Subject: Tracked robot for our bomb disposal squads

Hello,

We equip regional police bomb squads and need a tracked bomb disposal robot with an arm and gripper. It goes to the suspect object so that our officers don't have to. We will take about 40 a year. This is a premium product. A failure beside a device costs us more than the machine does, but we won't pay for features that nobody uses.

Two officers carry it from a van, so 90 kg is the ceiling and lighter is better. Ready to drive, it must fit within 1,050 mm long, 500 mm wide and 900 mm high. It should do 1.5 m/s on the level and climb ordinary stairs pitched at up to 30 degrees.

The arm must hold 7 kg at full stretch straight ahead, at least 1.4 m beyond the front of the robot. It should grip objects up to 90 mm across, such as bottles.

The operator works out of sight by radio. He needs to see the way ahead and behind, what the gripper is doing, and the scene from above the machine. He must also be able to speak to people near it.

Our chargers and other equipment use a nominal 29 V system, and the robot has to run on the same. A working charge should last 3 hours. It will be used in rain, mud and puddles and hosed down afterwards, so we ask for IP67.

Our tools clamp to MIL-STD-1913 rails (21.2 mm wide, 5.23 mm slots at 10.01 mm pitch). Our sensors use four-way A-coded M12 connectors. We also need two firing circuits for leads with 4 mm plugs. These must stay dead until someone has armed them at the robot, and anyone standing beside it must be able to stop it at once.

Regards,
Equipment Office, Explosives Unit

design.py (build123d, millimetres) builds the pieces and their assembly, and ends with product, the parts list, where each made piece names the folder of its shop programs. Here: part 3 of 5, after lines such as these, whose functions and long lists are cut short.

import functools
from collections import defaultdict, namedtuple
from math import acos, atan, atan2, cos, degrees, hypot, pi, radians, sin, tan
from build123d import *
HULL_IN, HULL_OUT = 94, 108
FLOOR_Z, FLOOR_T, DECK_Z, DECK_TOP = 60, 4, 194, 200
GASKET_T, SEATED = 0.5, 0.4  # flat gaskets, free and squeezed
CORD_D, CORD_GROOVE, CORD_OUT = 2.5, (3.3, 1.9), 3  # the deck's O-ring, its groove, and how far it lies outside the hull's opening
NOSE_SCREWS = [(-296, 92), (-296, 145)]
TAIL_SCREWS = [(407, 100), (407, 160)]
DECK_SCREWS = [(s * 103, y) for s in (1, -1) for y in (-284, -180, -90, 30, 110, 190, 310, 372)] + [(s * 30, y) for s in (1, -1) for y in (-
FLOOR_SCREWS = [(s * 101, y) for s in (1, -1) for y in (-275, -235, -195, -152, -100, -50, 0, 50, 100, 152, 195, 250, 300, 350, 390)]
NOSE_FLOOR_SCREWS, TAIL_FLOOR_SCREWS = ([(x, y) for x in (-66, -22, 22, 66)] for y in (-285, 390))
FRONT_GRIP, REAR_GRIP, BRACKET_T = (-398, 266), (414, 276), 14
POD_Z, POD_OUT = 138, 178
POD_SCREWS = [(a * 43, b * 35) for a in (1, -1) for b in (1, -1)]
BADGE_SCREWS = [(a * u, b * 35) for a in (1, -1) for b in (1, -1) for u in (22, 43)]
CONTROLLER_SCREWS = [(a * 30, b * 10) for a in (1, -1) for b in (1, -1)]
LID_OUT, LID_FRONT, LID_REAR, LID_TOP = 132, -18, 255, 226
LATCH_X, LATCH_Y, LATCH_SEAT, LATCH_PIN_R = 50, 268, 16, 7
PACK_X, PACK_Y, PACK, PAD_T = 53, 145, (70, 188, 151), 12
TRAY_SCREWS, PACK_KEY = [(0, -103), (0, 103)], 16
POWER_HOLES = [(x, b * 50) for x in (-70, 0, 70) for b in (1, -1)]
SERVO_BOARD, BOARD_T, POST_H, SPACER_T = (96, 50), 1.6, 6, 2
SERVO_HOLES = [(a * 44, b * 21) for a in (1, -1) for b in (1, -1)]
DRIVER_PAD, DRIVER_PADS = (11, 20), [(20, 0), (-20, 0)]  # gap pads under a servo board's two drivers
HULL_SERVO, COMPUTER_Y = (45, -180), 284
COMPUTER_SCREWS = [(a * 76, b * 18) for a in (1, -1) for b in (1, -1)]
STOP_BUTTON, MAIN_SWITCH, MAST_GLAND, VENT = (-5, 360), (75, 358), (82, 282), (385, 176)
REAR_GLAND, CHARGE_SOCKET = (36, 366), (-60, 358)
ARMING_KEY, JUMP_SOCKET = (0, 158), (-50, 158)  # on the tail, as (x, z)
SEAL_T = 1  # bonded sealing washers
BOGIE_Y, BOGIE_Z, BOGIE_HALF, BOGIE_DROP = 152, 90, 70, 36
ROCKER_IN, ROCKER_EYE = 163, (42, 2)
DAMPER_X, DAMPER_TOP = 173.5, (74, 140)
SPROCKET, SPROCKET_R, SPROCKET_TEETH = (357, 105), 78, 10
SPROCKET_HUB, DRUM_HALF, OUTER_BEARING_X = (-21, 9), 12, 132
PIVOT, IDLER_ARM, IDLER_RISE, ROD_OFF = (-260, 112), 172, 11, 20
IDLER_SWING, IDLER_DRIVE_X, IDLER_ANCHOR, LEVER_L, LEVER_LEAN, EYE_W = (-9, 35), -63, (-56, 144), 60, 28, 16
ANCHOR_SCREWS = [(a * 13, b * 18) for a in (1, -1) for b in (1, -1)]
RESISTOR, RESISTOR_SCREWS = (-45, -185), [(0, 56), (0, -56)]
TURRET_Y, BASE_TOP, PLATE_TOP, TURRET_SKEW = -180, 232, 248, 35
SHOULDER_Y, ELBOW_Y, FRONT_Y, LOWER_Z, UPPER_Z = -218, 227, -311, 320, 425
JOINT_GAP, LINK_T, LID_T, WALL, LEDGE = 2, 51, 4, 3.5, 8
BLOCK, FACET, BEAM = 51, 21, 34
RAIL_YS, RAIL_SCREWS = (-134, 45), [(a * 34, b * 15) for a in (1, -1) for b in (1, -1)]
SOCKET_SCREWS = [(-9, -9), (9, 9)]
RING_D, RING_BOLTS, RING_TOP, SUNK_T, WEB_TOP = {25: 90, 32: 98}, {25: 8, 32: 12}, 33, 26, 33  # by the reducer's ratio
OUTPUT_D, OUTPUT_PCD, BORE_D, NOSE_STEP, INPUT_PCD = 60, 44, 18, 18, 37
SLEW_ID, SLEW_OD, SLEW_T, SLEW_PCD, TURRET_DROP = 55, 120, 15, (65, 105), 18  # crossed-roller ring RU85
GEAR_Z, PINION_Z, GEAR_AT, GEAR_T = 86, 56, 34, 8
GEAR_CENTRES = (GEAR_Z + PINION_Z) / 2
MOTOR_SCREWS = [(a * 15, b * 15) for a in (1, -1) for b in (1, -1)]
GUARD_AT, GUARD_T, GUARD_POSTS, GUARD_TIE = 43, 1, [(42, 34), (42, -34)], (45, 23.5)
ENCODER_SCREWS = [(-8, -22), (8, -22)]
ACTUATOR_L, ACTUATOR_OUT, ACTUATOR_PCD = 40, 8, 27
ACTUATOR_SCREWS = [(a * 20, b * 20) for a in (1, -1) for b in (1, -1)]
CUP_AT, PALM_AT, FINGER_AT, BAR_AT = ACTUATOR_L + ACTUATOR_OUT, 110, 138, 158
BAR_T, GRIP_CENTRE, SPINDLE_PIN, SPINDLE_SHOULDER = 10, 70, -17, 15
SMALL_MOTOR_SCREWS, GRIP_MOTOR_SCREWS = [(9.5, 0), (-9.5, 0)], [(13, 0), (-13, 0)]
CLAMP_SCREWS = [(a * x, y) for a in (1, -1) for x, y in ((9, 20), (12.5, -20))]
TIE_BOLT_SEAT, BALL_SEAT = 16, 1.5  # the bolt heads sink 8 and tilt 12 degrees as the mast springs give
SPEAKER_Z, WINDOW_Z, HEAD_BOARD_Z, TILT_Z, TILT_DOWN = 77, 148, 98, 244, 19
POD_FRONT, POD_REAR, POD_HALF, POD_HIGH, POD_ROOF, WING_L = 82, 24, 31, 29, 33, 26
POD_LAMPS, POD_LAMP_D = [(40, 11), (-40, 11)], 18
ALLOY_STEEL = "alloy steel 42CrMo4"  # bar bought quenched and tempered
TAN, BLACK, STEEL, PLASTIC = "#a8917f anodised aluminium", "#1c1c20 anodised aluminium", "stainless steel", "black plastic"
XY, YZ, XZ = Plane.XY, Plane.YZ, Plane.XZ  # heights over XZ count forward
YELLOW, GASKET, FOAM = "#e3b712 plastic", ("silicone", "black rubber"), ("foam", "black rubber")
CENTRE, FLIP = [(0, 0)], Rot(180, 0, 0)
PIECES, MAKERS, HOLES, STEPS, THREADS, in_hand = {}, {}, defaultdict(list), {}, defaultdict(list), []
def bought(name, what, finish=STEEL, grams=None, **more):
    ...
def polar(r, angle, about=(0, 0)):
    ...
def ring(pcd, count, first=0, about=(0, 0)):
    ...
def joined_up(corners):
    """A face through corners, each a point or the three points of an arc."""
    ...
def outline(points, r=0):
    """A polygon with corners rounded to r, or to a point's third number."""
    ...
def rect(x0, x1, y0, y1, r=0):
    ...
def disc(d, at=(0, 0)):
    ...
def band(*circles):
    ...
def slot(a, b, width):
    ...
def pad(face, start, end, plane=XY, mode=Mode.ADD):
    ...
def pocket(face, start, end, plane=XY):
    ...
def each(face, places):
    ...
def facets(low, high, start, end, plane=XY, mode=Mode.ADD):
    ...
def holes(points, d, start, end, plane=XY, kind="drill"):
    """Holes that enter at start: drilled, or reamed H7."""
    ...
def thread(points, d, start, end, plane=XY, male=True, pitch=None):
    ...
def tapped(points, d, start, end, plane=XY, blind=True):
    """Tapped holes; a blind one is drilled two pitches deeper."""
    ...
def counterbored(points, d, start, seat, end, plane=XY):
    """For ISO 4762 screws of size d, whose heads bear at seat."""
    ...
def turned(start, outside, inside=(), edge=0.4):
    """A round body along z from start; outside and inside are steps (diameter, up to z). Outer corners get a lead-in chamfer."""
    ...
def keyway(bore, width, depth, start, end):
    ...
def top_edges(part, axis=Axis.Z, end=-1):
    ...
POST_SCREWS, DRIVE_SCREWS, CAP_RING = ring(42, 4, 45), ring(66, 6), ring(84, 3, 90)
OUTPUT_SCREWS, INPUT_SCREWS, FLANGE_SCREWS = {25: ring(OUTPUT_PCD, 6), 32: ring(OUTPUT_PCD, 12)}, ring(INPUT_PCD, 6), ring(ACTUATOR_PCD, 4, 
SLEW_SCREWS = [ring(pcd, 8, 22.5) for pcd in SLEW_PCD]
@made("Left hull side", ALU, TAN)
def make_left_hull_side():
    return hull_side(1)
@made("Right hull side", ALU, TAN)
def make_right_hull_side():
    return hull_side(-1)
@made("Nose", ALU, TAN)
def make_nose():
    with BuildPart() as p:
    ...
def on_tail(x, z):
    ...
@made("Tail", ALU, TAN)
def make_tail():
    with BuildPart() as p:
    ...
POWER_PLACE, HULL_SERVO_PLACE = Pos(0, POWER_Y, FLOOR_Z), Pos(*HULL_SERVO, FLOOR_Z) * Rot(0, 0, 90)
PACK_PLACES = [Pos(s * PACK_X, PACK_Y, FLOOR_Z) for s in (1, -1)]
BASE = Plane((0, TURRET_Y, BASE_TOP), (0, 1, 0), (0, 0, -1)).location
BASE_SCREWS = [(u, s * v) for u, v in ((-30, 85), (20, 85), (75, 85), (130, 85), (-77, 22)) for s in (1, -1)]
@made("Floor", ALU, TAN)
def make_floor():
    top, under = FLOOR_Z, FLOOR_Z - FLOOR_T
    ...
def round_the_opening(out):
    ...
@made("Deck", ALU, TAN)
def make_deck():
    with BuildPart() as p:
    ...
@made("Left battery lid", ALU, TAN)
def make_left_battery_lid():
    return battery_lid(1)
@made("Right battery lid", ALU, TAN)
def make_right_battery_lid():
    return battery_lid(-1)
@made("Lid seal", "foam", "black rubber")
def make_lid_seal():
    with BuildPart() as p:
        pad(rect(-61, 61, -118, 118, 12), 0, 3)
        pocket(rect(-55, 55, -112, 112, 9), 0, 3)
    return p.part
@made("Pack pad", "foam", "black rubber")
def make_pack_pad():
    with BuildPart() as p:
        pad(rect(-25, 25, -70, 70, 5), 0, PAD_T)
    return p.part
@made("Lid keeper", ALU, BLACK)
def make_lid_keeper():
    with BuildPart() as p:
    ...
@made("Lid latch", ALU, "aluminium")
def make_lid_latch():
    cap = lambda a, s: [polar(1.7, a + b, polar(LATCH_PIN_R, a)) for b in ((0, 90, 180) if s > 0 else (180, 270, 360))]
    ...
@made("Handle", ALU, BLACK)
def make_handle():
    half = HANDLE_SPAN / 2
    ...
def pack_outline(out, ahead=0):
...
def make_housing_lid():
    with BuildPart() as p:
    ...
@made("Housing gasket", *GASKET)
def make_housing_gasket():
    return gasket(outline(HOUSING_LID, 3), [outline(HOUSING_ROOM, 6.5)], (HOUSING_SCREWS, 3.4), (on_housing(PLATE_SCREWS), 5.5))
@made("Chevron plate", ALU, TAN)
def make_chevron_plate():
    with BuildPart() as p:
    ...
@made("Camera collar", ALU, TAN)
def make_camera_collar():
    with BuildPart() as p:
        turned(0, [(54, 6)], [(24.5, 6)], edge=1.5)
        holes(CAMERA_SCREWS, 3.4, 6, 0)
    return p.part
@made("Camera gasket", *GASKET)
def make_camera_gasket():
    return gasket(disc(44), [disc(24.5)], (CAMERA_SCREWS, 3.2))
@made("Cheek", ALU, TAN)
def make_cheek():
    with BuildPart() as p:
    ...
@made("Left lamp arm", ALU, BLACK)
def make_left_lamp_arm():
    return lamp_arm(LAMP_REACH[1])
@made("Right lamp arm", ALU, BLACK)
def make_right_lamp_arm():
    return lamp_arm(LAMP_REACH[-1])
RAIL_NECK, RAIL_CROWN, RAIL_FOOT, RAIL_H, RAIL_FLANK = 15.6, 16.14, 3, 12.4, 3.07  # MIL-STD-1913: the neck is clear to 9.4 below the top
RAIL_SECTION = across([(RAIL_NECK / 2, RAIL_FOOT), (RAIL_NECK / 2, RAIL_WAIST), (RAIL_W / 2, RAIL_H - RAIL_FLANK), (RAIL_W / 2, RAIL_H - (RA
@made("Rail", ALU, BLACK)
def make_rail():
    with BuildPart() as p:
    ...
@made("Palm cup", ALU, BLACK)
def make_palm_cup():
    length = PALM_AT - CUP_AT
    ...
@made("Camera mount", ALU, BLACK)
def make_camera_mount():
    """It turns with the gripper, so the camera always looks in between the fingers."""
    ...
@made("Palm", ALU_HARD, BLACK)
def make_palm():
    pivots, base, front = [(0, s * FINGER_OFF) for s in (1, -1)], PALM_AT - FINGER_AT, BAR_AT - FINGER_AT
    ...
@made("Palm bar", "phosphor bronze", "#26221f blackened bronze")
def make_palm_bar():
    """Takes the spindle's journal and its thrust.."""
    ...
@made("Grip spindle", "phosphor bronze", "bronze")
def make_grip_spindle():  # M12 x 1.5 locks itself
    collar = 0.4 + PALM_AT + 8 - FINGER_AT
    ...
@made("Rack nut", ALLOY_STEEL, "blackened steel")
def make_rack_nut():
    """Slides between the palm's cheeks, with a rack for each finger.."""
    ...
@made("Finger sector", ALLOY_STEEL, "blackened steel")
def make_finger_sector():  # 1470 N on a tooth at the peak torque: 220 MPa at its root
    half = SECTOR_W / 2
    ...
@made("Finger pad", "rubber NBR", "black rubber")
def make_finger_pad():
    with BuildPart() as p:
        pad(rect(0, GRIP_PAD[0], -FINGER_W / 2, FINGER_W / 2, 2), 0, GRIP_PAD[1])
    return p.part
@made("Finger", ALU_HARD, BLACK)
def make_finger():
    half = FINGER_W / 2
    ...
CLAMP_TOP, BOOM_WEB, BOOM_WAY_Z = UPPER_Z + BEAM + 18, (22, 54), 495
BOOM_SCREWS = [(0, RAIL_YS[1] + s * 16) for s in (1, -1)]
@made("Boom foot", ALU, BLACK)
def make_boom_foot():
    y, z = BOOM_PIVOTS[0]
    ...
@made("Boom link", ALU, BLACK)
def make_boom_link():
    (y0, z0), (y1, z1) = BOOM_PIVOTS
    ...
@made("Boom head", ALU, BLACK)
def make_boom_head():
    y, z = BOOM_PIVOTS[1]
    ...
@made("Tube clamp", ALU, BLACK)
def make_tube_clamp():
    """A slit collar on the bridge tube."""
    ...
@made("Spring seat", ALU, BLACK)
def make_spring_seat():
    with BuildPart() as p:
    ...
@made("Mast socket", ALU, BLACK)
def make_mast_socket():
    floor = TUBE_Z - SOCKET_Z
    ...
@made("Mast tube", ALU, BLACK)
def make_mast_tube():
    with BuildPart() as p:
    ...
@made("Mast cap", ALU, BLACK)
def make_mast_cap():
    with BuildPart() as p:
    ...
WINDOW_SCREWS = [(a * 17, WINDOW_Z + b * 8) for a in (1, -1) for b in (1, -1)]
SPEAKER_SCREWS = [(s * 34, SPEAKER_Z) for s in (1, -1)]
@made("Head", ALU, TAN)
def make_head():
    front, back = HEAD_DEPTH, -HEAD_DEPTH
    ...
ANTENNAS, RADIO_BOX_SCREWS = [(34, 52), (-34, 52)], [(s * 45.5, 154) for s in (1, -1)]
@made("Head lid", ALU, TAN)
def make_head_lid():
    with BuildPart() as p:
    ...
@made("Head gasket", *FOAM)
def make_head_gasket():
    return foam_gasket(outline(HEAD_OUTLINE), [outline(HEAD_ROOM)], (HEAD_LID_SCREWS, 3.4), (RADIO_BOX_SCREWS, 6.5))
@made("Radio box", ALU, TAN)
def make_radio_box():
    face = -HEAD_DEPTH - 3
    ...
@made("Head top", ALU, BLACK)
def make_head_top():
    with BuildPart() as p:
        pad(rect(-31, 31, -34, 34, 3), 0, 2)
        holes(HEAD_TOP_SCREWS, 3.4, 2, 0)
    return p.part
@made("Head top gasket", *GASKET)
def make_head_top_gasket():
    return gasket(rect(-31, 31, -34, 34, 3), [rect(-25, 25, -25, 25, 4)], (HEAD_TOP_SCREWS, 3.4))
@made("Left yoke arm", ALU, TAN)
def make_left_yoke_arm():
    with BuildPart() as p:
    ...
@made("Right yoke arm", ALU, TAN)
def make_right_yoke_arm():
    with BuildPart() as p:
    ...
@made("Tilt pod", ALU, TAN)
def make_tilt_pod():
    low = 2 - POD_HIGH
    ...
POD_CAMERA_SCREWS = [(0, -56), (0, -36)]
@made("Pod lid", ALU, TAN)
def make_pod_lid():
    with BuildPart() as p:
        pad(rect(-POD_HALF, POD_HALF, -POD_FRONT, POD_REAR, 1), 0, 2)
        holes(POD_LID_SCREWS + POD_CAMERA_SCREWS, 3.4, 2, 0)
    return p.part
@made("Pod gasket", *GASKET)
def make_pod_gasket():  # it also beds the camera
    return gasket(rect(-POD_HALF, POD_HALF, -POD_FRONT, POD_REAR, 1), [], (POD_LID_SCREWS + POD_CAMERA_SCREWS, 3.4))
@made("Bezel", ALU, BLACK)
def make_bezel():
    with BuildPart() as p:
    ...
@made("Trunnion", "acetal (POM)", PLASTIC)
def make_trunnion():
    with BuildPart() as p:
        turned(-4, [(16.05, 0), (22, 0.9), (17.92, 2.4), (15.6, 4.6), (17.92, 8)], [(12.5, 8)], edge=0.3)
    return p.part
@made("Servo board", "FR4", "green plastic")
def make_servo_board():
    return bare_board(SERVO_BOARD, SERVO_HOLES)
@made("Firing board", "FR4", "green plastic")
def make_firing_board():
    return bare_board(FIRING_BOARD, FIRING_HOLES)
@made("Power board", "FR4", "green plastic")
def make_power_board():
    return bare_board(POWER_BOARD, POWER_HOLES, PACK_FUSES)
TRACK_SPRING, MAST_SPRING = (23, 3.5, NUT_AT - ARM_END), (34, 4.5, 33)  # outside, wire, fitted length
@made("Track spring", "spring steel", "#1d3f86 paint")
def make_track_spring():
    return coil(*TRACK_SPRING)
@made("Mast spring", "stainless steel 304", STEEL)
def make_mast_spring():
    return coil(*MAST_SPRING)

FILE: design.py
# ======================================================================== Bought parts
HEADS = {"Screw": ("ISO4762", {3: (5.5, 3, 2.5), 4: (7, 4, 3), 5: (8.5, 5, 4), 6: (10, 6, 5), 8: (13, 8, 6)}),
         "Button screw": ("ISO7380", {3: (5.7, 1.65, 2), 4: (7.6, 2.2, 2.5), 5: (9.5, 2.75, 3), 6: (10.5, 3.3, 4)}),
         "Flange screw": ("stainless flanged button head screw ISO 7380-2 with thread-locking patch", {6: (13.6, 3.3, 4)}),
         "Set screw": ("ISO4026", {5: (0, 0, 2.5)})}
HEADS["Bolt"] = HEADS["Screw"]  # class 12.9: the joint flanges carry their torque by friction


def make_screw(kind, d, length):
    wide, high, key = HEADS[kind][1][d]
    with BuildPart() as p:
        pad(disc(d), 0, -length)
        if kind in ("Screw", "Bolt"):
            pad(disc(wide), 0, high)
        elif wide:
            revolve(XZ * outline([(0, 0), (wide / 2, 0), (wide / 2, high / 4), (key * 0.7, high), (0, high)]), Axis.Z)
        pocket(outline(ring(key / cos(pi / 6), 6)), high, high - key / 2)
        if kind == "Flange screw":
            thread(CENTRE, d, 0, -length)
    return p.part


def screw(kind, d, length):
    name = f"{kind} M{d}x{length}"
    if name not in PIECES:
        finish, material = ("zinc steel", ALLOY_STEEL) if kind == "Bolt" else (STEEL, "stainless steel 304")
        bought(name, f"{HEADS[kind][0]} M{d}x{length}", finish, material=material)(lambda: make_screw(kind, d, length))
    return name


def make_round(start, outside, inside=(), edge=0):
    with BuildPart() as p:
        turned(start, outside, inside, edge)
    return p.part


def round_part(name, what, start, outside, inside=(), edge=0, **more):
    bought(name, what, **more)(lambda: make_round(start, outside, inside, edge))


for size, bore, split, outer, width in ((6001, 12, 17.1, 28, 8), (6005, 25, 32, 47, 12)):  # sealed, 2RS; clearance C3, as both rings are pressed
    round_part(f"Bearing {size} inner", f"BEARING {size}", 0, [(split, width)], [(bore, width)])
    round_part(f"Bearing {size} outer", f"BEARING {size}", 0, [(outer, width)], [(split + 0.1, width)])
for d, length in ((3, 8), (3, 12), (4, 10), (4, 16), (4, 24), (5, 12), (6, 20), (6, 36), (8, 45), (10, 32)):  # hardened pins to ISO 8734
    round_part(f"Dowel {d}x{length}", f"ISO2338 {d}x{length}", 0, [(d, length)], edge=0.4)
round_part("Clinch nut", "CLINCH M4", -0.9, [(5.4, 0), (7.9, 2)], [(4, 2)], material="stainless steel 304")
round_part("Bush 14", "polymer plain bearing 14 x 16 x 12", 0, [(16.04, 12)], [(14, 12)], finish="grey plastic", material="acetal (POM)")
round_part("Bush 20", "polymer plain bearing 20 x 23 x 20", 0, [(23.05, 20)], [(20, 20)], finish="grey plastic", material="acetal (POM)")
round_part("Shaft seal", "double-lip shaft seal 25 x 40 x 7 NBR", 0, [(40.2, 7)], [(25, 7)], finish="black rubber", material="rubber NBR")
round_part("Pivot seal", "rotary shaft seal 20 x 28 x 6 NBR", 0, [(28.2, 6)], [(19.9, 6)], finish="black rubber", material="rubber NBR")
round_part("Tilt seal", "rotary shaft seal 6 x 10 x 2 NBR", 0, [(10.2, 2)], [(5.9, 2)], finish="black rubber", material="rubber NBR")
round_part("Finger bush", "PTFE-lined plain bearing 8 x 10 x 12", 0, [(10.04, 12)], [(8.05, 12)], finish="bronze", material="phosphor bronze")
round_part("Rod bush", "PTFE-lined plain bearing 14 x 16 x 15", 0, [(ROD_D + 2.04, 15)], [(ROD_D + 0.02, 15)], finish="bronze", material="phosphor bronze")
round_part("Friction washer", "phenolic friction washer 6.4 x 20 x 1", 0, [(20, 1)], [(6.4, 1)], finish=PLASTIC, material="phenolic laminate")
round_part("Board spacer", "self-adhesive nylon spacer 3.2 x 7 x 2", 0, [(7, SPACER_T)], [(3.2, SPACER_T)], finish="white plastic", material="PA6")
for name, size, bore, outer in (("Screw seal", "M4", 4, 8), ("Radio seal", "1/4 inch", 6.35, 10)):
    round_part(name, f"self-centring bonded sealing washer {size}, stainless with an EPDM lip", 0, [(outer, SEAL_T)], [(bore + 0.04, SEAL_T)], material="stainless steel 304")
round_part("Pod window", "toughened glass disc 43.8 x 2", 0, [(43.8, 2)], finish="clear", material="glass", grams=8)
for name, wall in (("Grommet", 5), ("Long grommet", 8)):  # potted with silicone once threaded
    round_part(name, f"push-in cable grommet 8 x 4.5 EPDM for a {wall} mm wall", -wall, [(8.3, 0), (11, 1.5)], [(4.5, 1.5)], finish="black rubber", material="rubber EPDM")
round_part("Mast grommet", "push-in cable grommet 12.5 x 9 EPDM", -7.8, [(12.8, 0), (16, 1.5)], [(9, 1.5)], finish="black rubber", material="rubber EPDM")
round_part("Tube plug", "ribbed plug for a tube 30 x 4", -12, [(22.3, 0), (30, 2)], [(18, 0), (0, 2)], edge=0.5, finish="black rubber", material="rubber EPDM")
round_part("Encoder ring", "magnetic ring 21 x 30 for an absolute off-axis encoder", 0, [(30, 4)], [(21.04, 4)], grams=9)
round_part("Pod lamp", "sealed LED spot module 9-36 V 2 W, 18 mm", 0, [(POD_LAMP_D - 0.1, 7)], edge=1, finish="#d8dce0 plastic", grams=6)
SLIP_RING = "capsule slip ring 12.5 mm, 18 ways 2 A, with leads"
round_part("Slip ring stator", SLIP_RING, 0, [(12.44, 22)], [(0, 10), (6.06, 22)], finish=PLASTIC, grams=8)
round_part("Slip ring rotor", SLIP_RING, 10.05, [(6, 22.5), (11.9, 28)], finish=PLASTIC, grams=3)
round_part("Thrust washer", "bronze thrust washer 8 x 14 x 0.4", 0, [(14, 0.4)], [(8.2, 0.4)], finish="bronze", material="phosphor bronze")
round_part("Thrust bearing", "stainless thrust ball bearing F8-16M, 8 x 16 x 5", 0, [(16, 5)], [(8, 5)], grams=4)


@bought("Gap pad", "self-adhesive thermal gap pad 6 W/mK, 11 x 20 x 2.5", "grey rubber", material="silicone")
def make_gap_pad():  # a driver is 10 K/W from its link: 54 K at the shoulder's rated 6.2 A
    with BuildPart() as p:
        pad(driver_pad(), 0, SPACER_T + 0.5)
    return p.part


@bought("Trunnion ring", "O-ring 15.6 x 1.5 NBR", "black rubber", material="rubber NBR")
def make_trunnion_ring():
    with BuildPart() as p:
        Torus(8.4, 0.75)
    return p.part


@bought("Deck seal", "O-ring cord 2.5 EPDM, spliced endless", "black rubber", material="rubber EPDM")
def make_deck_seal():
    with BuildPart() as p:
        sweep(XZ * disc(CORD_D, (HULL_IN + CORD_OUT, 0)), round_the_opening(CORD_OUT).outer_wire())
    return p.part


@bought("Ball washer", "stainless spherical washer DIN 6319 C 6.4", material="stainless steel 304")
def make_ball_washer():
    with BuildPart() as p:
        revolve(XZ * joined_up([[(3.2, 0)], [(6, 0)], [(6, 0.7), (5, BALL_SEAT), (3.2, 2.4)]]), Axis.Z)
    return p.part


@bought("Latch screw", "stainless shoulder screw 6 x 16, M5", material="stainless steel 304")
def make_latch_screw():
    with BuildPart() as p:
        turned(-6, [(5, 0), (5.98, LATCH_SEAT), (10, LATCH_SEAT + 4.5)], edge=0)
        pocket(hexagon(3), LATCH_SEAT + 4.5, LATCH_SEAT + 2)
        thread(CENTRE, 5, 0, -6)
    return p.part


round_part("Wave washer", "stainless wave spring washer DIN 137 B 6", 0, [(12, 1.1)], [(6.4, 1.1)], material="stainless spring steel 301", grams=0.3, flexible=True)


@bought("Test plug", "stainless screw plug M8 with sealing ring", material="stainless steel 304")
def make_test_plug():
    with BuildPart() as p:
        turned(-7, [(8, 0), (14, 2.5)])
        pocket(hexagon(4), 2.5, 0)
        thread(CENTRE, 8, 0, -7)
    return p.part


def parallel_key(length):
    with BuildPart() as p:
        pad(slot((0, 3 - length / 2), (0, length / 2 - 3), 6), KEY_FLOOR, KEY_FLOOR + 6, YZ)
    return p.part


for name, length in (("Key", KEY_L), ("Long key", CROSS_KEY_L)):
    bought(name, f"parallel key DIN 6885 A 6 x 6 x {length}", material="steel C45")(functools.partial(parallel_key, length))


def hexagon(flats):
    return outline(ring(flats / cos(pi / 6), 6))


@bought("Spring nut", "stainless self-locking flange nut M14 x 1.5, 19 across flats, 8 high", material="stainless steel 304")
def make_spring_nut():
    with BuildPart() as p:
        pad(disc(TRACK_SPRING[0]), 0, 2)
        pad(hexagon(19), 2, NUT_T)
        tapped(CENTRE, ROD_D, 0, NUT_T, blind=False)
    return p.part


def standoff(high, stud):
    with BuildPart() as p:
        pad(hexagon(5.5), 0, high)
        pad(disc(3), 0, -stud)
        thread(CENTRE, 3, 0, -stud)
        tapped(CENTRE, 3, high, high - 5.5, blind=False)
    return p.part


bought("Guard post", "hexagon spacer M3 x 35, male-female", material="stainless steel 304")(lambda: standoff(GUARD_AT - LEDGE, 6))
bought("Short guard post", "hexagon spacer M3 x 10, male-female", material="stainless steel 304")(lambda: standoff(GUARD_AT - WEB_TOP, 6))
bought("Board post", "hexagon spacer M3 x 6, male-female", material="stainless steel 304")(lambda: standoff(POST_H, 4))


def reducer_ring(size):
    """Its nose holds the lip seal and an O-ring."""
    with BuildPart() as p:
        turned(0, [(RING_D[size] - NOSE_STEP - 0.1, LEDGE), (RING_D[size] - 0.02, RING_TOP)], [(OUTPUT_D + 0.06, 12), (66.06, 20.05), (44.06, RING_TOP)], edge=0)
        chamfer(top_edges(p.part, end=0), 0.5)
        holes(ring_screws(size), 7.6, RING_TOP, 26)
        holes(ring_screws(size), 4.4, 26, LEDGE)
    return p.part


def sunk_reducer_ring(size):
    """Bolted from the output's side; it brings its own lip seal and O-ring."""
    with BuildPart() as p:
        turned(0, [(RING_D[size] - 0.02, SUNK_T)], [(OUTPUT_D + 0.06, 12), (66.06, 20.05), (44.06, SUNK_T)], edge=0)
        holes(ring_screws(size), 7.6, 0, 8)
        holes(ring_screws(size), 4.4, 8, SUNK_T)
    return p.part


def reducer_output(size):
    with BuildPart() as p:
        turned(-4, [(OUTPUT_D - 0.02, 12.05), (66, 20), (21, 48.5)], [(BORE_D, 48.5)], edge=0.5)
        tapped(OUTPUT_SCREWS[size], 6, -4, 10, blind=False)
    return p.part


def reducer_input():
    with BuildPart() as p:
        turned(20.1, [(44, GEAR_AT), (29.98, GEAR_AT + 3)], [(21.06, GEAR_AT + 3)], edge=0)
        tapped(INPUT_SCREWS, 3, GEAR_AT, GEAR_AT - 8, blind=False)
    return p.part


# No catalogue reducer of these torques fits the 102 mm blocks, so a gear shop builds them to order, for 1000 hours at under 5 rpm
# Each has two cycloid discs of 100Cr6 on 5 mm pins, and is rated by its own contact stress (1550 MPa at the peak):
#   32:1, discs 10 wide, pin circle 78: 1060 N on a pin at 420 N m.  32:1, discs 8 wide (elbow): 830 N at 330 N m.  25:1, discs 8 wide, pin circle 68: 800 N at 217 N m
PLANETARY = 80
for size, grams in ((25, 1250), (32, 1600)):
    unit = f"sealed hollow-shaft cycloidal reducer {size}:1, {RING_D[size]} mm, with crossed-roller output bearing, built to order"
    bought(f"Reducer {size} ring", unit, grams=grams * 0.55)(functools.partial(reducer_ring, size))
    bought(f"Reducer {size} output", unit, grams=grams * 0.35)(functools.partial(reducer_output, size))
    bought(f"Reducer {size} input", unit, grams=grams * 0.1)(reducer_input)
bought("Reducer 32 sunk ring", unit, grams=grams * 0.55)(functools.partial(sunk_reducer_ring, 32))

SLEWING = "sealed crossed-roller slewing ring RU85, 55 x 120 x 15, roller pitch circle 85, static load rating C0 29.5 kN, static moment 1250 N m"


@bought("Slewing ring outer", SLEWING, grams=630)
def make_slewing_ring_outer():
    with BuildPart() as p:
        turned(0, [(SLEW_OD - 0.02, SLEW_T)], [(85.06, SLEW_T)])
        counterbored(SLEW_SCREWS[1], 5, SLEW_T, SLEW_T - 5.4, 0)
    return p.part


@bought("Slewing ring inner", SLEWING, grams=370)
def make_slewing_ring_inner():
    with BuildPart() as p:
        turned(0, [(85, SLEW_T)], [(SLEW_ID, SLEW_T)])
        tapped(SLEW_SCREWS[0], 5, SLEW_T, 0, blind=False)
    return p.part


ARM_MOTOR = f"brushless servo gearmotor 29 V 150 W with right-angle {PLANETARY}:1 planetary head, Hall sensors and spring-applied brake"
MOTOR_END, MOTOR_AXIS = 92, 25.5


@bought("Arm motor", ARM_MOTOR, BLACK, 460)
def make_arm_motor():
    with BuildPart() as p:
        pad(rect(-20, 31, -20, 20, 4), LEDGE, GEAR_AT - 1)
        pad(disc(34, (0, MOTOR_AXIS)), 31, 76, YZ)
        pad(disc(31, (0, MOTOR_AXIS)), 76, MOTOR_END, YZ)
        holes(CENTRE, 12.05, GEAR_AT - 1, 20)
        counterbored(MOTOR_SCREWS, 3, GEAR_AT - 1, 26, LEDGE)
    return p.part


@bought("Arm motor shaft", ARM_MOTOR, grams=17)
def make_arm_motor_shaft():
    with BuildPart() as p:
        turned(20.05, [(12, GEAR_AT), (9.97, GEAR_AT + GEAR_T)])
        pad(rect(0, 6.2, -1.5, 1.5), GEAR_AT, GEAR_AT + GEAR_T - 1)
    return p.part


def keyed_hub(start, end):
    with BuildPart() as p:
        turned(start, [(34, end)], [(20, end)])
        keyway(20, 6, 2.8, start, end)
    return p.part


TRACTION = "brushless traction motor 29 V 500 W with 20:1 planetary gearbox, keyed hollow output, Hall sensors, spring-applied brake"
IDLER_DRIVE = "linear actuator 3 kN, 8 kN static, 45 mm stroke, self-locking Tr12 lead screw, brushless 29 V 80 W, Hall sensors, absolute stroke encoder, eye ends"
bought("Traction motor hub", TRACTION, grams=150)(lambda: keyed_hub(-32, 3))


@bought("Traction motor", TRACTION, BLACK, 2200)
def make_traction_motor():
    with BuildPart() as p:
        turned(-88, [(62, -72), (78, 0), (41.98, 3)], [(0, -32.05), (34.06, 3)], edge=1)
        tapped(DRIVE_SCREWS, 5, 0, -12, blind=False)
    return p.part


def idler_stroke(angle):
    """From eye to eye, with the idler arms lowered by an angle."""
    return (Vector(polar(LEVER_L, 90 - LEVER_LEAN + angle, PIVOT)) - Vector(IDLER_ANCHOR)).length


@bought("Idler actuator", IDLER_DRIVE, BLACK, 900)
def make_idler_actuator():
    with BuildPart() as p:
        pad(slot((0, 0), (20, 0), 20), -EYE_W / 2, EYE_W / 2)
        pad(slot((0, 0), (-35, 0), 38), 24, 56, YZ)
        pad(disc(28), 56, 148, YZ)
        pad(disc(34, (-35, 0)), 56, 126, YZ)
        holes(CENTRE, EYE_W + 0.06, 148, 65, YZ)
        holes(CENTRE, 10.05, EYE_W / 2, -EYE_W / 2)
    return p.part


@bought("Idler actuator rod", IDLER_DRIVE, grams=150)
def make_idler_actuator_rod():
    eye = (idler_stroke(0), 0)
    with BuildPart() as p:
        pad(disc(20, eye), -EYE_W / 2, EYE_W / 2)
        pad(disc(EYE_W - 0.02), 74, eye[0] - 6, YZ)
        holes([eye], 10.05, EYE_W / 2, -EYE_W / 2)
    return p.part


@bought("Brake resistor", "flat thick-film braking resistor 1.2 ohm, 600 W on a heat sink, with normally closed 80 C thermostat and thermal fuse on their own leads", "aluminium", 220)
def make_brake_resistor():
    with BuildPart() as p:
        pad(rect(-30, 30, -62, 62, 3), 0, 3)
        pad(rect(-30, 30, -50, 50), 3, 15)
        holes(RESISTOR_SCREWS, 4.5, 3, 0)
    return p.part


ACTUATOR = "hollow-shaft strain wave actuator 29 V 30 W, 100:1, crossed-roller bearing, Hall sensors, absolute output encoder, brake"
ACTUATOR_CASE = ACTUATOR_L - 1


@bought("Hollow actuator", ACTUATOR, BLACK, 330)
def make_hollow_actuator():
    with BuildPart() as p:
        pad(rect(-25, 25, -25, 25, 5), 0, ACTUATOR_CASE)
        holes(CENTRE, 20.06, ACTUATOR_CASE, 10)
        holes(CENTRE, 12.5, 0, 10)
        holes(ACTUATOR_SCREWS, 4.4, 0, ACTUATOR_CASE)
    return p.part


@bought("Hollow actuator output", ACTUATOR, grams=90)
def make_hollow_actuator_output():
    with BuildPart() as p:
        turned(10.05, [(20, ACTUATOR_CASE + 0.05), (36, CUP_AT)], [(13.5, 22.5), (12, CUP_AT)])
        tapped(FLANGE_SCREWS, 4, CUP_AT, CUP_AT - 8.5, blind=False)
    return p.part


SMALL_MOTOR, SMALL_MOTOR_L = "miniature strain wave actuator size 5, 100:1, brushless 29 V 5 W, Hall sensors, absolute output encoder, brake", 34
GRIP_ACTUATOR, GRIP_MOTOR_L = "miniature strain wave actuator size 8, 100:1, brushless 29 V 20 W, Hall sensors, absolute multi-turn output encoder, sealed cross-drilled shaft", 44


@bought("Small motor", SMALL_MOTOR, BLACK, 90)
def make_small_motor():
    with BuildPart() as p:
        turned(-SMALL_MOTOR_L, [(24, 0)], [(0, -10), (6.04, 0)])
        tapped(SMALL_MOTOR_SCREWS, 3, 0, -6, blind=False)
    return p.part


@bought("Small motor shaft", SMALL_MOTOR, grams=6)
def make_small_motor_shaft():
    with BuildPart() as p:
        turned(-9.95, [(5.98, 18)])
        pocket(rect(-3, 3, -4, -2.5), 6, 18)
    return p.part


@bought("Grip motor", GRIP_ACTUATOR, BLACK, 160)
def make_grip_motor():
    with BuildPart() as p:
        turned(-GRIP_MOTOR_L, [(32, 0)], [(0, -10), (8.04, 0)])
        tapped(GRIP_MOTOR_SCREWS, 3, 0, -6, blind=False)
    return p.part


@bought("Grip motor shaft", GRIP_ACTUATOR, grams=11)
def make_grip_motor_shaft():
    with BuildPart() as p:
        turned(-9.95, [(7.98, 16)])
        holes([(0, FINGER_AT + SPINDLE_PIN - PALM_AT)], 3.2, 4, -4, XZ)
    return p.part


DAMPER = "miniature hydraulic damper, 17 mm stroke, eye ends"
DAMPER_FOOT = (BOGIE_Y - ROCKER_EYE[0], BOGIE_Z + ROCKER_EYE[1])
DAMPER_L = hypot(DAMPER_TOP[0] - DAMPER_FOOT[0], DAMPER_TOP[1] - DAMPER_FOOT[1])


@bought("Damper barrel", DAMPER, "black paint", 18)
def make_damper_barrel():
    with BuildPart() as p:
        pad(disc(10), -4, 4)
        pad(disc(6), 3.5, 14, YZ)
        pad(disc(10), 14, 46, YZ)
        holes(CENTRE, 4.06, 46, 16, YZ)
        holes(CENTRE, 6.06, 4, -4)
    return p.part

@bought("Damper rod", DAMPER, grams=7)
def make_damper_rod():
    with BuildPart() as p:
        pad(disc(10, (DAMPER_L, 0)), -4, 4)
        pad(disc(4), 24, DAMPER_L - 3.5, YZ)
        holes([(DAMPER_L, 0)], 6.06, 4, -4)
    return p.part


@bought("Damper stud", "nickel-plated bronze sleeve nut 6 x 8.6, M4", "nickel", material="phosphor bronze")
def make_damper_stud():
    with BuildPart() as p:
        turned(-10.6, [(9, -8.6), (6, 0)], edge=0)
        tapped(CENTRE, 4, 0, -10.6, blind=False)
    return p.part


@bought("Encoder head", "read head of an absolute off-axis magnetic encoder, 3.3 V, with lead", "green plastic", 5)
def make_encoder_head():
    with BuildPart() as p:
        pad(rect(-12, 12, -27, -15.5), 0, 5)
        tapped(ENCODER_SCREWS, 3, 0, 5, blind=False)
    return p.part


@bought("Battery", "lithium-ion pack 29 V 600 Wh with protection circuit and thermistor, XT60 outlet, XT30 charge port, remote switch socket and sunk carrying handle", "#3a4034 plastic", 4500)
def make_battery():
    with BuildPart() as p:
        pad(pack_outline(0), 0, PACK[2])
        pocket(rect(-30, 30, -45, 45, 6), PACK[2], PACK[2] - 30)
        pad(rect(-8, 8, -45, 45), PACK[2], PACK[2] - 8)
    return p.part


@bought("Traction controller", "brushless motor controller 29 V 30 A with CAN, brake output, and a 12 V safe-torque-off input that also cuts the brake output", "aluminium", 180)
def make_traction_controller():
    with BuildPart() as p:
        pad(rect(-46, 46, -24, 24, 6), 0, 20.5)
        holes(CONTROLLER_SCREWS, 3.4, 0, 20.5)
    return p.part


@bought("Computer", "rugged computer 12 V 15 W with video encoder, Ethernet switch, CAN, inertial sensor, a 12 V input and a relay output", BLACK, 600)
def make_computer():
    with BuildPart() as p:
        pad(rect(-82, 82, -25, 25, 3), 0, 4)
        pad(rect(-69, 69, -25, 25, 3), 4, 42)
        holes(COMPUTER_SCREWS, 4.5, 4, 0)
    return p.part


@bought("Stop button", "emergency stop switch 22 mm IP67, latching, normally closed, 3 A", "#c0281e plastic", 45)
def make_stop_button():
    with BuildPart() as p:
        turned(-28, [(22, 0), (30, 12), (18, 26), (36, 42)], edge=1.5)
        thread(CENTRE, 22, 0, -28, pitch=1)
    return p.part


@bought("Main switch", "rotary switch 22 mm IP67 with a long lever, two poles, 3 A", YELLOW, 50)
def make_main_switch():
    with BuildPart() as p:
        turned(-28, [(22, 0), (30, 9)], edge=1.5)
        pad(band((0, -9, 6), (0, 20, 3)), 9, 21)
        thread(CENTRE, 22, 0, -28, pitch=1)
    return p.part


@bought("Arming switch", "key switch 22 mm IP67, normally open, 3 A, the key comes out in both positions", grams=50)
def make_arming_switch():
    with BuildPart() as p:
        turned(-28, [(22, 0), (30, 4), (19, 9)], edge=1)
        pocket(rect(-0.8, 0.8, -4, 4), 9, 2)
        thread(CENTRE, 22, 0, -28, pitch=1)
    return p.part


@bought("Panel nut", "panel nut M22 x 1", PLASTIC, 4)
def make_panel_nut():
    with BuildPart() as p:
        pad(hexagon(27), 0, 5)
        holes(CENTRE, 22, 0, 5)
        thread(CENTRE, 22, 0, 5, male=False, pitch=1)
    return p.part


def m12_fitting(high, bore):
    with BuildPart() as p:
        turned(-7, [(12, 5), (15, high)], [(bore, high)] if bore else ())
        pad(hexagon(15) - disc(11), 0, 3.5)
        thread(CENTRE, 12, 0, -7)
    return p.part


GLAND_H, CABLE_D, MOUNT_H = 16, 5.5, 4
bought("Gland", "cable gland M12 x 1.5 IP68 with an O-ring in its face", PLASTIC, 5)(lambda: m12_fitting(GLAND_H, CABLE_D))
bought("Vent", "hooded membrane pressure vent M12 x 1.5", YELLOW, 5)(lambda: m12_fitting(20, 0))


@bought("Tie mount", "adhesive cable tie mount 12.5 x 12.5", PLASTIC, material="PA6")
def make_tie_mount():
    with BuildPart() as p:
        pad(rect(-6.25, 6.25, -6.25, 6.25), 0, 1)
        pad(rect(-4, 4, -2, 2), 1, MOUNT_H)
        pocket(rect(-2, 2, -2, 2), 1, MOUNT_H - 1.2)
    return p.part


SOCKET_FLANGE = 4


def receptacle():  # IEC 61076-2
    with BuildPart() as p:
        turned(-1, [(8, SOCKET_FLANGE), (12, 14)], [(0, 6), (8.2, 14)])
        pad(rect(-12, 12, -12, 12, 3), 0, SOCKET_FLANGE)
        holes(SOCKET_SCREWS, 3.3, SOCKET_FLANGE, 0)
        thread(CENTRE, 12, 14, 7, pitch=1)
    return p.part


bought("Socket", "M12 receptacle IP67, A-coded, 4 ways, potted in a 24 mm square flange", grams=14)(receptacle)
bought("Charge socket", "M12 power receptacle IP67, T-coded, 4 ways 12 A, potted in a 24 mm square flange", grams=14)(receptacle)
bought("Jump socket", "M12 power receptacle IP67, L-coded, 16 A, potted in a 24 mm square flange", grams=14)(receptacle)


@bought("Socket cap", "screw cap for an M12 receptacle, with tether eye", PLASTIC, 4)
def make_socket_cap():
    with BuildPart() as p:
        turned(8, [(23, 17)], [(12, 14), (0, 17)], edge=1)
        pad(disc(7, (13, 0)) - disc(2.5, (13.8, 0)), 9, 11.5)
        thread(CENTRE, 12, 8, 14, male=False, pitch=1)
    return p.part


POST = "insulated binding post with a 4 mm bore 20 deep and an M8 nylon bush"


def post_bush():
    with BuildPart() as p:
        turned(-4, [(8, 0), (11, 5)], [(4, 5)], edge=0)
        thread(CENTRE, 8, 0, -4)
    return p.part


bought("Terminal bush", POST, PLASTIC, 1, material="PA6")(post_bush)
for name, finish in (("Terminal", STEEL), ("Red terminal", "#c0281e plastic")):
    round_part(name, POST, -5.5, [(6, -4), (4, 5), (6, 8), (10, 32)], [(0, 12), (4, 32)], finish=finish, grams=10)
FLOODLIGHT, LAMP_DEPTH = "LED floodlight pod 9-36 V 18 W IP67, cable gland and screw terminals", 72


@bought("Floodlight", FLOODLIGHT, "black paint", 380)
def make_floodlight():
    plan = lambda less: band((less - 27, 2 - LAMP_DEPTH + less, 2), (27 - less, 2 - LAMP_DEPTH + less, 2), (0, -27, 27 - less))
    with BuildPart() as p:
        pad(plan(0), -46, 46)
        chamfer(top_edges(p.part) + top_edges(p.part, end=0), 1.5)
        pocket(each(rect(19, 40, -1.6, 1.6), [Pos(0, -27) * Rot(0, 0, a) for a in (0, 16, 32, 48, 64, 116, 132, 148, 164, 180)] + [Pos(0, y) * Rot(0, 0, a) for y in (-34, -41, -48, -55) for a in (0, 180)]), -39, 39)
        pocket(rect(-15, 15, -34, 34, 4), LAMP_DEPTH, LAMP_DEPTH - 4, XZ)
        pad(each(disc(4.5), [(s * 23, z) for s in (1, -1) for z in (-30, 0, 30)]), LAMP_DEPTH, LAMP_DEPTH + 1, XZ)
        pocket(each(slot((12, 0), (20, 0), 3), [Pos(0, -27) * Rot(0, 0, a) for a in range(15, 180, 25)]), 46, 42)
        holes([(0, -32)], 8, 46, 41)
        tapped(CENTRE, 6, 0, 12, XZ, blind=False)
    return p.part


@bought("Floodlight lens", FLOODLIGHT, "#e4e8ee plastic", 15)
def make_floodlight_lens():
    with BuildPart() as p:
        pad(rect(-15, 15, -34, 34, 4), LAMP_DEPTH - 4, LAMP_DEPTH - 1, XZ)
        for z in (-17, 17):
            facets(disc(27, (0, z)), disc(8, (0, z)), LAMP_DEPTH - 1, LAMP_DEPTH - 3, XZ, Mode.SUBTRACT)
        pad(disc(4), LAMP_DEPTH - 1, LAMP_DEPTH, XZ)
    return p.part


@bought("Front camera", "sealed wide-angle camera 12 V 1 W, flange mount, JST GH socket", BLACK, 45)
def make_front_camera():
    with BuildPart() as p:
        turned(-24, [(23.8, 0), (44, 3), (29, 6)], [(0, 1), (16, 3), (24, 6)])
        holes(CAMERA_SCREWS, 3.4, 3, 0)
    return p.part


@bought("Boom camera", "sealed barrel camera 12 V 2 W, with lead", BLACK, 110)
def make_boom_camera():
    with BuildPart() as p:
        turned(-22, [(23.9, 0), (37, 10), (41, 44)], [(0, 37), (18, 40), (33, 44)], edge=1)
    return p.part


@bought("Grip camera", "sealed barrel camera 19 mm, 12 V 1 W, 90 degree lens with LEDs, O-ring on its spigot, PicoBlade socket", BLACK, 20)
def make_grip_camera():
    with BuildPart() as p:
        turned(-8.5, [(11.95, 0), (19, 26)], [(0, 25), (11, 26)])
    return p.part


@bought("Rear camera", "sealed drive camera 12 V 1 W, foot mount, with lead", BLACK, 120)
def make_rear_camera():
    with BuildPart() as p:
        pad(outline([(-25, 0), (25, 0), (25, 52), (-5, 52), (-25, 26)], 3), -17, 17, YZ)
        pad(disc(24, (0, 34)), -25, -31, XZ)
        tapped(CLAMP_SCREWS, 5, 0, 14, blind=False)
    return p.part


@bought("Zoom camera", "block zoom camera 10x, 12 V 3 W, with sealed front window", PLASTIC, 140)
def make_zoom_camera():
    with BuildPart() as p:
        pad(rect(-19, 19, -63, -28, 2), 2 - POD_HIGH, 19)
        pad(disc(31), 63, POD_FRONT, XZ)
        pad(disc(35.6), POD_FRONT, POD_FRONT + 3, XZ)
        tapped(POD_CAMERA_SCREWS, 3, 2 - POD_HIGH, 10 - POD_HIGH, blind=False)
    return p.part


@bought("Thermal camera", "thermal camera module 12 V 0.5 W behind a germanium window, with lead", "#2a2226 plastic", 30)
def make_thermal_camera():
    with BuildPart() as p:
        pad(outline([(25, -13), (25, 13), (0, 18, 30), (-25, 13), (-25, -13), (0, -18, 30)], 5), 0, 4)
        holes(CENTRE, 22, 4, 3)
        holes([(x, z - WINDOW_Z) for x, z in WINDOW_SCREWS], 3.4, 4, 0)
    return p.part


@bought("Loudspeaker", "weatherproof surface loudspeaker 88 mm with amplifier, 12 V 5 W, with lead", "#17181f plastic", 160)
def make_loudspeaker():
    with BuildPart() as p:
        revolve(XZ * outline([(0, 0), (43.5, 0), (43.5, 5, 2), (36, 7), (30, 16, 12), (13, 21, 3), (0, 21)]), Axis.Z)
        tapped([(x, 0) for x, _ in SPEAKER_SCREWS], 4, 0, 5.5, blind=False)
    return p.part


SMA = dict(d=6.35, pitch=0.706)  # 1/4-36 UNS


@bought("Radio", "COFDM data and video radio module 12 V 6 W, two sealed SMA bulkhead sockets", "aluminium", 60)
def make_radio():
    with BuildPart() as p:
        pad(rect(-37.5, 37.5, 38, 59), -14, 0)
        pad(each(disc(SMA["d"]), ANTENNAS), 0, 10)
        thread(ANTENNAS, start=10, end=0, **SMA)
    return p.part


@bought("Radio nut", "SMA bulkhead nut 1/4-36", material="stainless steel 304")
def make_radio_nut():
    with BuildPart() as p:
        pad(hexagon(8), 0, 2)
        holes(CENTRE, SMA["d"], 0, 2)
        thread(CENTRE, start=0, end=2, male=False, **SMA)
    return p.part


@bought("Antenna", "sheathed whip antenna, SMA 50 ohm", "black rubber", 20)
def make_antenna():
    with BuildPart() as p:
        revolve(XZ * outline([(0, 0), (5.5, 0), (5.5, 18), (3, 24), (3, 62), (4.5, 85), (4, 132), (5.5, 141), (5, 145, 1), (0, 145)]), Axis.Z)
        holes(CENTRE, SMA["d"], 0, 8)
        thread(CENTRE, start=0, end=8, male=False, **SMA)
    return p.part


@bought("Rail clamp", "lever clamp for a MIL-STD-1913 rail, 50 mm, two M4 holes", BLACK, 45)
def make_rail_clamp():
    top = CLAMP_TOP - UPPER_Z - BEAM
    with BuildPart() as p:
        pad(rect(-25, 25, -17, 17, 2), 6.5, top)
        pad(outline([(-20, 6.5), (26, 6.5), (26, 17), (-20, 17)], 4), 17, 24, XZ)
        pocket(outline(RAIL_SECTION), -26, 27, YZ)
        tapped([(y - RAIL_YS[1], 0) for _, y in BOOM_SCREWS], 4, top, RAIL_H, blind=False)
    return p.part


# ======================================================================== Assembly, in its order
PLACES, BODIES, JOINS, ORDER = defaultdict(list), defaultdict(list, hull=[]), [], [[]]
JOINTS, COUPLES, DRIVES, STOPS, LOOPS, SPRINGS = [], [], [], [], [], []
UP, DOWN, BACK, AHEAD = (0, 0, 1), (0, 0, -1), (0, 1, 0), (0, -1, 0)
HERE, ALONG_X = Location(), YZ.location


def point(place, x=0, y=0, z=0):
    return [round(v, 3) for v in (place * Pos(x, y, z)).position]


def heading(place, x=0, y=0, z=1):
    return [round(v, 6) for v in ((place * Pos(x, y, z)).position - place.position).normalized()]


def copy_of(name, place, body):
    PLACES[name].append(place)
    BODIES[body].append(f"{name}-{len(PLACES[name])}")
    return BODIES[body][-1]


def step(copies, way, travel):
    ORDER[-1].append({"put": copies, **(way if isinstance(way, dict) else {"from": list(way), "travel": travel})})
    return copies


def put(name, place, body, way=None, travel=60, **joins):
    """One copy, brought in along its own z unless a way is given; press=, glue= or clamp= name what holds it."""
    copy = step([copy_of(name, place, body)], way or heading(place), travel)[0]
    JOINS.extend([copy, other, how] for how, other in joins.items())
    return copy


def put_unit(parts, place, way=None, travel=60):
    """The parts of one bought unit, as (name, body) or (name, body, place)."""
    return step([copy_of(part[0], part[2] if len(part) > 2 else place, part[1]) for part in parts], way or heading(place), travel)


def put_each(name, place, points, z, body, travel=30):
    return step([copy_of(name, place * Pos(*q, z), body) for q in points], heading(place), travel)


def fasten(kind, d, length, place, points, z, body, under=False, way=None):
    """Screws whose heads bear at height z of a place; under: they come from below."""
    return step([copy_of(screw(kind, d, length), place * Pos(*q, z) * (FLIP if under else HERE), body) for q in points], way or heading(place, z=-1 if under else 1), length + 8)


def begin():
    ORDER.append([])


def bring(group, way, travel=80):
    steps = ORDER.pop()
    ORDER[-1].append({"group": group, "steps": steps})
    step(["@" + group], way, travel)


# The arm lies folded: these joints come free once others have lifted it.
UNFOLDED = {"shoulder": {"forearm": 30, "elbow": 135}, "elbow": {"forearm": 30}, "wrist": {"forearm": 90}, **dict.fromkeys(("roll", "grip"), {"forearm": 90, "wrist": 180})}


def hinge(name, on, place, axis=None, **more):
    more.update({"after": UNFOLDED[name]} if name in UNFOLDED else {})
    JOINTS.append({"name": name, "type": "hinge", "on": on, "moves": name, "at": point(place), "axis": list(axis or heading(place)), **more})


def drive(joint, by, rated, peak, speed):  # idler arms and grip hold by a self-locking screw in place of a brake
    DRIVES.append({"joint": joint, "by": by, "rated": rated, "peak": peak, "speed": speed, "brake": True})


def side(s, x, y, z):
    """z outward on the left (1) or right (-1) side, y up."""
    return Plane((s * x, y, z), (0, s, 0), (s, 0, 0)).location


def bearing(size, place, outer_body, inner_body, way=None):
    return put_unit([(f"Bearing {size} outer", outer_body), (f"Bearing {size} inner", inner_body)], place, way)


SIDES = {1: "left", -1: "right"}

# ---- Hull, drives and electronics
put("Floor", HERE, "hull")
for s in SIDES:
    put(f"{SIDES[s].title()} hull side", HERE, "hull")
    fasten("Button screw", 4, 12, HERE, [q for q in FLOOR_SCREWS if q[0] * s > 0], FLOOR_Z - FLOOR_T, "hull", under=True)
for name, points, below in (("Nose", NOSE_SCREWS, NOSE_FLOOR_SCREWS), ("Tail", TAIL_SCREWS, TAIL_FLOOR_SCREWS)):
    put(name, HERE, "hull", travel=170)
    fasten("Button screw", 4, 12, HERE, below, FLOOR_Z - FLOOR_T, "hull", under=True)
    for s in SIDES:
        fasten("Screw", 5, 16, ALONG_X, points, s * (HULL_OUT - 6), "hull", under=s < 0)

TRACTION_MOTORS, SPROCKET_SHAFTS = {}, {}
for s, hand in SIDES.items():
    body, axis = f"{hand} track", side(s, 0, *SPROCKET)
    TRACTION_MOTORS[s] = put_unit([("Traction motor", "hull"), ("Traction motor hub", body)], axis * Pos(0, 0, HULL_IN), {"path": [[-4 * s, 0, 0], [0, -24, 0], [0, 0, 170]]})
    begin()
    SPROCKET_SHAFTS[s] = shaft = put("Sprocket shaft", axis, body)
    rings = [bearing(6005, axis * Pos(0, 0, x), "hull", body, (e * s, 0, 0)) for x, e in ((HULL_OUT, -1), (OUTER_BEARING_X, 1))]
    put("Key", axis * Pos(0, 0, SPROCKET_KEYS[0]), body, (0, s, 0), 30, press=shaft)
    housing = put("Bearing housing", axis * Pos(0, 0, HULL_OUT), "hull", travel=80)
    put("Shaft seal", axis * Pos(0, 0, OUTER_BEARING_X + 14.5), "hull", press=housing)
    JOINS += [join for outer, inner in rings for join in ([outer, housing, "press"], [inner, shaft, "press"])]
    bring(f"{hand} sprocket shaft", (s, 0, 0))
    fasten("Screw", 5, 30, axis, DRIVE_SCREWS, HULL_OUT + 8, "hull")
    hinge(body, "hull", axis * Pos(0, 0, 130), (1, 0, 0))
    drive(body, TRACTION_MOTORS[s], 25, 45, 1320)  # 1.9 m/s light; at 21 A each, 600 N of pull in all at 1.6 m/s, enough for 35 degrees

SERVOS, TIE_MOUNTS = {}, {}


def put_tie_mount(where, place, on, body, way=None):
    TIE_MOUNTS[where] = (put("Tie mount", place, body, way, glue=on), place)


def put_board(name, place, points, body):
    """On posts in the hull, on nylon spacers elsewhere."""
    under, high, length = ("Board post", POST_H, 6) if body == "hull" else ("Board spacer", SPACER_T, 8)
    put_each(under, place, points, 0, body)
    board = put(name, place * Pos(0, 0, high), body)
    fasten("Screw", 3, length, place, points, high + BOARD_T, body)
    return board


def put_servo_board(where, place, body, cooled_by=None):
    if cooled_by:
        JOINS.extend([gap_pad, cooled_by, "glue"] for gap_pad in put_each("Gap pad", place, DRIVER_PADS, 0, body))
    SERVOS[where] = put_board("Servo board", place, SERVO_HOLES, body)


put_board("Power board", POWER_PLACE, POWER_HOLES, "hull")
put_servo_board("hull", HULL_SERVO_PLACE, "hull")
put("Brake resistor", Pos(*RESISTOR, FLOOR_Z), "hull")
fasten("Screw", 4, 6, Pos(*RESISTOR, FLOOR_Z), RESISTOR_SCREWS, 3, "hull")
for s, hand in SIDES.items():
    for end, y in (("front", 80), ("rear", 190)):
        put_tie_mount(f"{hand} {end}", Pos(s * 7.5, y, FLOOR_Z) * Rot(0, 0, 90), "Floor-1", "hull")
put("Computer", Pos(0, COMPUTER_Y, FLOOR_Z), "hull", travel=170)
fasten("Screw", 4, 8, Pos(0, COMPUTER_Y, FLOOR_Z), COMPUTER_SCREWS, 4, "hull")
for place in PACK_PLACES:
    put("Battery tray", place, "hull", travel=170)
    fasten("Button screw", 4, 8, place, TRAY_SCREWS, 4, "hull")
for s, hand in SIDES.items():
    pod, plate = side(s, HULL_OUT, 0, POD_Z), side(s, POD_OUT, 0, POD_Z)
    put("Side pod", pod, "hull")
    fasten("Button screw", 4, 20, pod, POD_SCREWS, HULL_IN - HULL_OUT, "hull", under=True)
    put("Side pod gasket", plate * Pos(0, 0, -SEATED), "hull")
    begin()
    put("Ribbed plate", plate, "hull")
    put("Traction controller", plate * FLIP, "hull")
    fasten("Screw", 3, 25, plate * FLIP, CONTROLLER_SCREWS, 20.5, "hull")
    bring(f"{hand} controller", (s, 0, 0), 40)
    fasten("Button screw", 3, 10, plate, BADGE_SCREWS, 4, "hull")

IDLER_ARMS = side(-1, 0, *PIVOT) * Rot(0, 0, IDLER_RISE)
CROSS, LEVER, ANCHOR = IDLER_ARMS * FLIP, IDLER_ARMS * Pos(0, 0, -IDLER_DRIVE_X), side(1, -HULL_IN, *IDLER_ANCHOR)
RAM = Plane((IDLER_DRIVE_X, *IDLER_ANCHOR), Vector(point(LEVER, *LEVER_PIN)) - Vector(IDLER_DRIVE_X, *IDLER_ANCHOR), (-1, 0, 0)).location
FROM_INSIDE = {"path": [[60, 0, 0], [0, 0, 100]]}
put("Idler anchor", ANCHOR, "hull", FROM_INSIDE)
fasten("Screw", 6, 16, ANCHOR, ANCHOR_SCREWS, 8, "hull", way=FROM_INSIDE)
begin()
IDLER_ACTUATOR = put_unit([("Idler actuator", "idler actuator"), ("Idler actuator rod", "idler rod")], RAM)
put("Idler lever", LEVER, "idler arms", AHEAD)
put("Dowel 10x32", LEVER * Pos(*LEVER_PIN, -EYE_W), "idler arms", press="Idler lever-1")
bring("idler drive", {"path": [[0, 1, 0], [0, 0, 170]]})
put("Dowel 10x32", RAM * Pos(0, 0, -EYE_W), "hull", FROM_INSIDE, press="Idler anchor-1")
begin()
put("Cross shaft", CROSS, "idler arms")
put("Long key", CROSS * Pos(0, 0, IDLER_DRIVE_X), "idler arms", heading(CROSS, 1, 0, 0), 20, press="Cross shaft-1")
bring("cross shaft", (-1, 0, 0), 420)
fasten("Set screw", 5, 10, LEVER * ALONG_X, [LEVER_SCREW], -19.97, "idler arms", under=True)
hinge("idler arms", "hull", CROSS, range=list(IDLER_SWING))
hinge("idler actuator", "hull", RAM)
JOINTS.append({"name": "idler rod", "type": "slide", "on": "idler actuator", "moves": "idler rod", "at": point(RAM, 120), "axis": heading(RAM, 1, 0, 0), "range": [-9, 36]})
LOOPS.append({"between": ["idler rod", "idler arms"], "at": point(LEVER, *LEVER_PIN), "axis": [1, 0, 0]})
drive("idler arms", IDLER_ACTUATOR, 153, 187, 9)  # 3 kN on 51 mm at least; propping the stretched arm and its load takes 125; a 2 g landing on one idler puts 5.8 kN on the standing screw

# ---- Joint drives: reducer, gearmotor, spur stage, guard and encoder
JOINT_PARTS = {}


def joint_drive(joint, parent, housing, seat, flange, size, axis, turn=HERE, sunk=False, **motion):
    """The housing belongs to either link. seat: its place at the joint; flange: the place of the reducer's output."""
    on, other = (parent, joint) if housing in BODIES[parent] else (joint, parent)
    gear, pinion, motor = f"{joint} gear", f"{joint} pinion", seat * Pos(GEAR_CENTRES, 0)
    meshed = motor * Rot(0, 0, 180 / PINION_Z)
    moving = [(f"Reducer {size} output", other, flange), (f"Reducer {size} input", gear)]
    if sunk:
        _, output, eccentric = put_unit([(f"Reducer {size} sunk ring", on), *moving], seat, heading(seat, z=-1))
        fasten("Bolt", 4, 25, seat, ring_screws(size), 8, on, under=True)
    else:
        _, output, eccentric = put_unit([(f"Reducer {size} ring", on), *moving], seat)
        fasten("Bolt", 4, 25, seat, ring_screws(size), 26, on)
    unit = put_unit([("Arm motor", on), ("Arm motor shaft", pinion, meshed)], motor * turn)
    fasten("Screw", 3, 25, motor * turn, MOTOR_SCREWS, 26, on)
    wheel = put("Input gear", seat * Pos(0, 0, GEAR_AT), gear, travel=30)
    fasten("Screw", 3, 8, seat, INPUT_SCREWS, GEAR_AT + 3, gear)
    small = put("Pinion", meshed * Pos(0, 0, GEAR_AT), pinion, travel=30, glue=unit[1])  # keyed, and held by retaining compound
    put_each("Short guard post" if sunk else "Guard post", seat, GUARD_POSTS, WEB_TOP if sunk else LEDGE, on, 50)
    begin()
    guard = put("Gear guard", seat * Pos(0, 0, GUARD_AT), on)
    reader = put("Encoder head", seat * Pos(0, 0, GUARD_AT + GUARD_T), on)
    fasten("Button screw", 3, 5, seat, ENCODER_SCREWS, GUARD_AT, on, under=True)
    bring(f"{joint} guard", heading(seat), 30)
    fasten("Button screw", 3, 6, seat, GUARD_POSTS, GUARD_AT + GUARD_T, on)
    last = put("Encoder ring", seat * Pos(0, 0, 44.5), other, travel=20, glue=output)
    hinge(joint, parent, seat, axis, range=motion.pop("range"))
    hinge(gear, on, seat * Pos(0, 0, 25), axis)
    hinge(pinion, on, motor * Pos(0, 0, 27), axis)
    COUPLES.append({"follows": gear, "drive": joint, "ratio": size * (-1 if on == parent else 1), "between": [eccentric, output], "unit": True})
    COUPLES.append({"follows": pinion, "drive": gear, "ratio": -GEAR_Z / PINION_Z, "between": [small, wheel]})
    drive(joint, unit, **motion)
    JOINT_PARTS[joint] = dict(seat=seat, motor=unit[0], motor_place=motor * turn, guard=guard, reader=reader, output=output, last=last)


SOCKETS = {}


def put_socket(where, face, body, kind="Socket"):
    place = face * Pos(0, 0, SEATED)
    put("Socket gasket", face, body, travel=20)
    SOCKETS[where] = (put(kind, place, body, travel=20), place)
    fasten("Button screw", 3, 10, place, SOCKET_SCREWS, SOCKET_FLANGE, body)
    put("Socket cap", place, body, travel=15)


put("Vent", side(1, HULL_OUT, *VENT), "hull")
ARMING = on_tail(*ARMING_KEY).location
put("Arming switch", ARMING, "hull")
put("Panel nut", ARMING * Pos(0, 0, -5) * FLIP, "hull", {"path": [[0, -25, 0], [0, -20, 8], [0, 0, 100]]})
put_socket("jump", on_tail(*JUMP_SOCKET).location, "hull", "Jump socket")  # a spare pack on a lead drives the stowed arm off the lids when both packs are flat
begin()
put("Turret base", BASE, "hull")
SLEW = BASE * Pos(0, 0, SLEW_T - 1) * FLIP
put_unit([("Slewing ring outer", "hull"), ("Slewing ring inner", "turret")], SLEW)
fasten("Bolt", 5, 16, SLEW, SLEW_SCREWS[1], SLEW_T - 5.4, "hull")
put("Test plug", BASE * TEST_PORT.location, "hull", travel=20)
joint_drive("turret", "hull", "Turret base-1", BASE * TURRET_DRIVE, BASE * Pos(0, 0, TURRET_DROP) * Rot(0, 0, 90), 32, UP, TURRET_MOTOR, range=[-90, 90], rated=140, peak=217, speed=18)  # the slewing ring takes the arm's 323 N m of tipping
for where, face in zip(("left base", "right base"), BASE_SOCKETS):
    put_socket(where, BASE * face.location, "hull")
put("Hatch gasket", BASE * Pos(0, 0, 3.5 - GASKET_T), "hull", UP, 20)
put("Hatch", BASE * Pos(0, 0, 1.5 - SEATED), "hull", UP, 20)
fasten("Button screw", 3, 6, BASE, HATCH_SCREWS, 1.5 - SEATED, "hull", under=True)
put("Deck", HERE, "hull", DOWN)
put("Deck seal", Pos(0, 0, DECK_Z + CORD_GROOVE[1] / 2), "hull", DOWN)
fasten("Button screw", 5, 12, BASE, BASE_SCREWS, BASE_TOP - DECK_TOP - 6, "hull", under=True)
for name, at in (("Stop button", STOP_BUTTON), ("Main switch", MAIN_SWITCH)):
    put(name, Pos(*at, DECK_TOP), "hull")
    put("Panel nut", Pos(*at, DECK_Z) * FLIP, "hull")
put_socket("charge", Pos(*CHARGE_SOCKET, DECK_TOP), "hull", "Charge socket")
put("Grommet", Pos(*CHARGE_SOCKET, DECK_Z) * FLIP, "hull", travel=20, press="Deck-1")
put_tie_mount("deck", Pos(-36, -240, DECK_Z) * FLIP, "Deck-1", "hull")  # keeps a lead off the idler actuator
for s, owner in ((1, "key"), (-1, "jump")):  # tied through the pack openings
    for end, y in (("front", 90), ("rear", 230)):
        put_tie_mount(f"{owner} {end}", Pos(s * 7.5, y, DECK_Z) * FLIP * Rot(0, 0, 90), "Deck-1", "hull")
put_each("Gland", HERE, [MAST_GLAND, REAR_GLAND], DECK_TOP, "hull")
bring("deck", UP)
UNDER_LIDS = [q for q in DECK_SCREWS if LID_FRONT < q[1] < LID_REAR]
fasten("Button screw", 4, 12, HERE, [q for q in DECK_SCREWS if q not in UNDER_LIDS], DECK_TOP, "hull")
put_each("Screw seal", HERE, UNDER_LIDS, DECK_TOP, "hull")
fasten("Screw", 4, 14, HERE, UNDER_LIDS, DECK_TOP + SEAL_T, "hull")


# ---- Carrying grips and bridge
def put_grip(s, plate, grip, points):
    begin()
    put(plate, ALONG_X * Pos(0, 0, HULL_OUT if s > 0 else -HULL_OUT - BRACKET_T), "hull")
    put("Grip", side(s, HULL_OUT + BRACKET_T, *grip), "hull")
    fasten("Button screw", 6, 25, side(s, HULL_OUT, *grip), CENTRE, 0, "hull", under=True)
    bring(f"{SIDES[s]} {plate.lower()}", (s, 0, 0), 120)
    fasten("Button screw", 6, 25, ALONG_X, points, s * (HULL_OUT + BRACKET_T), "hull", under=s < 0)
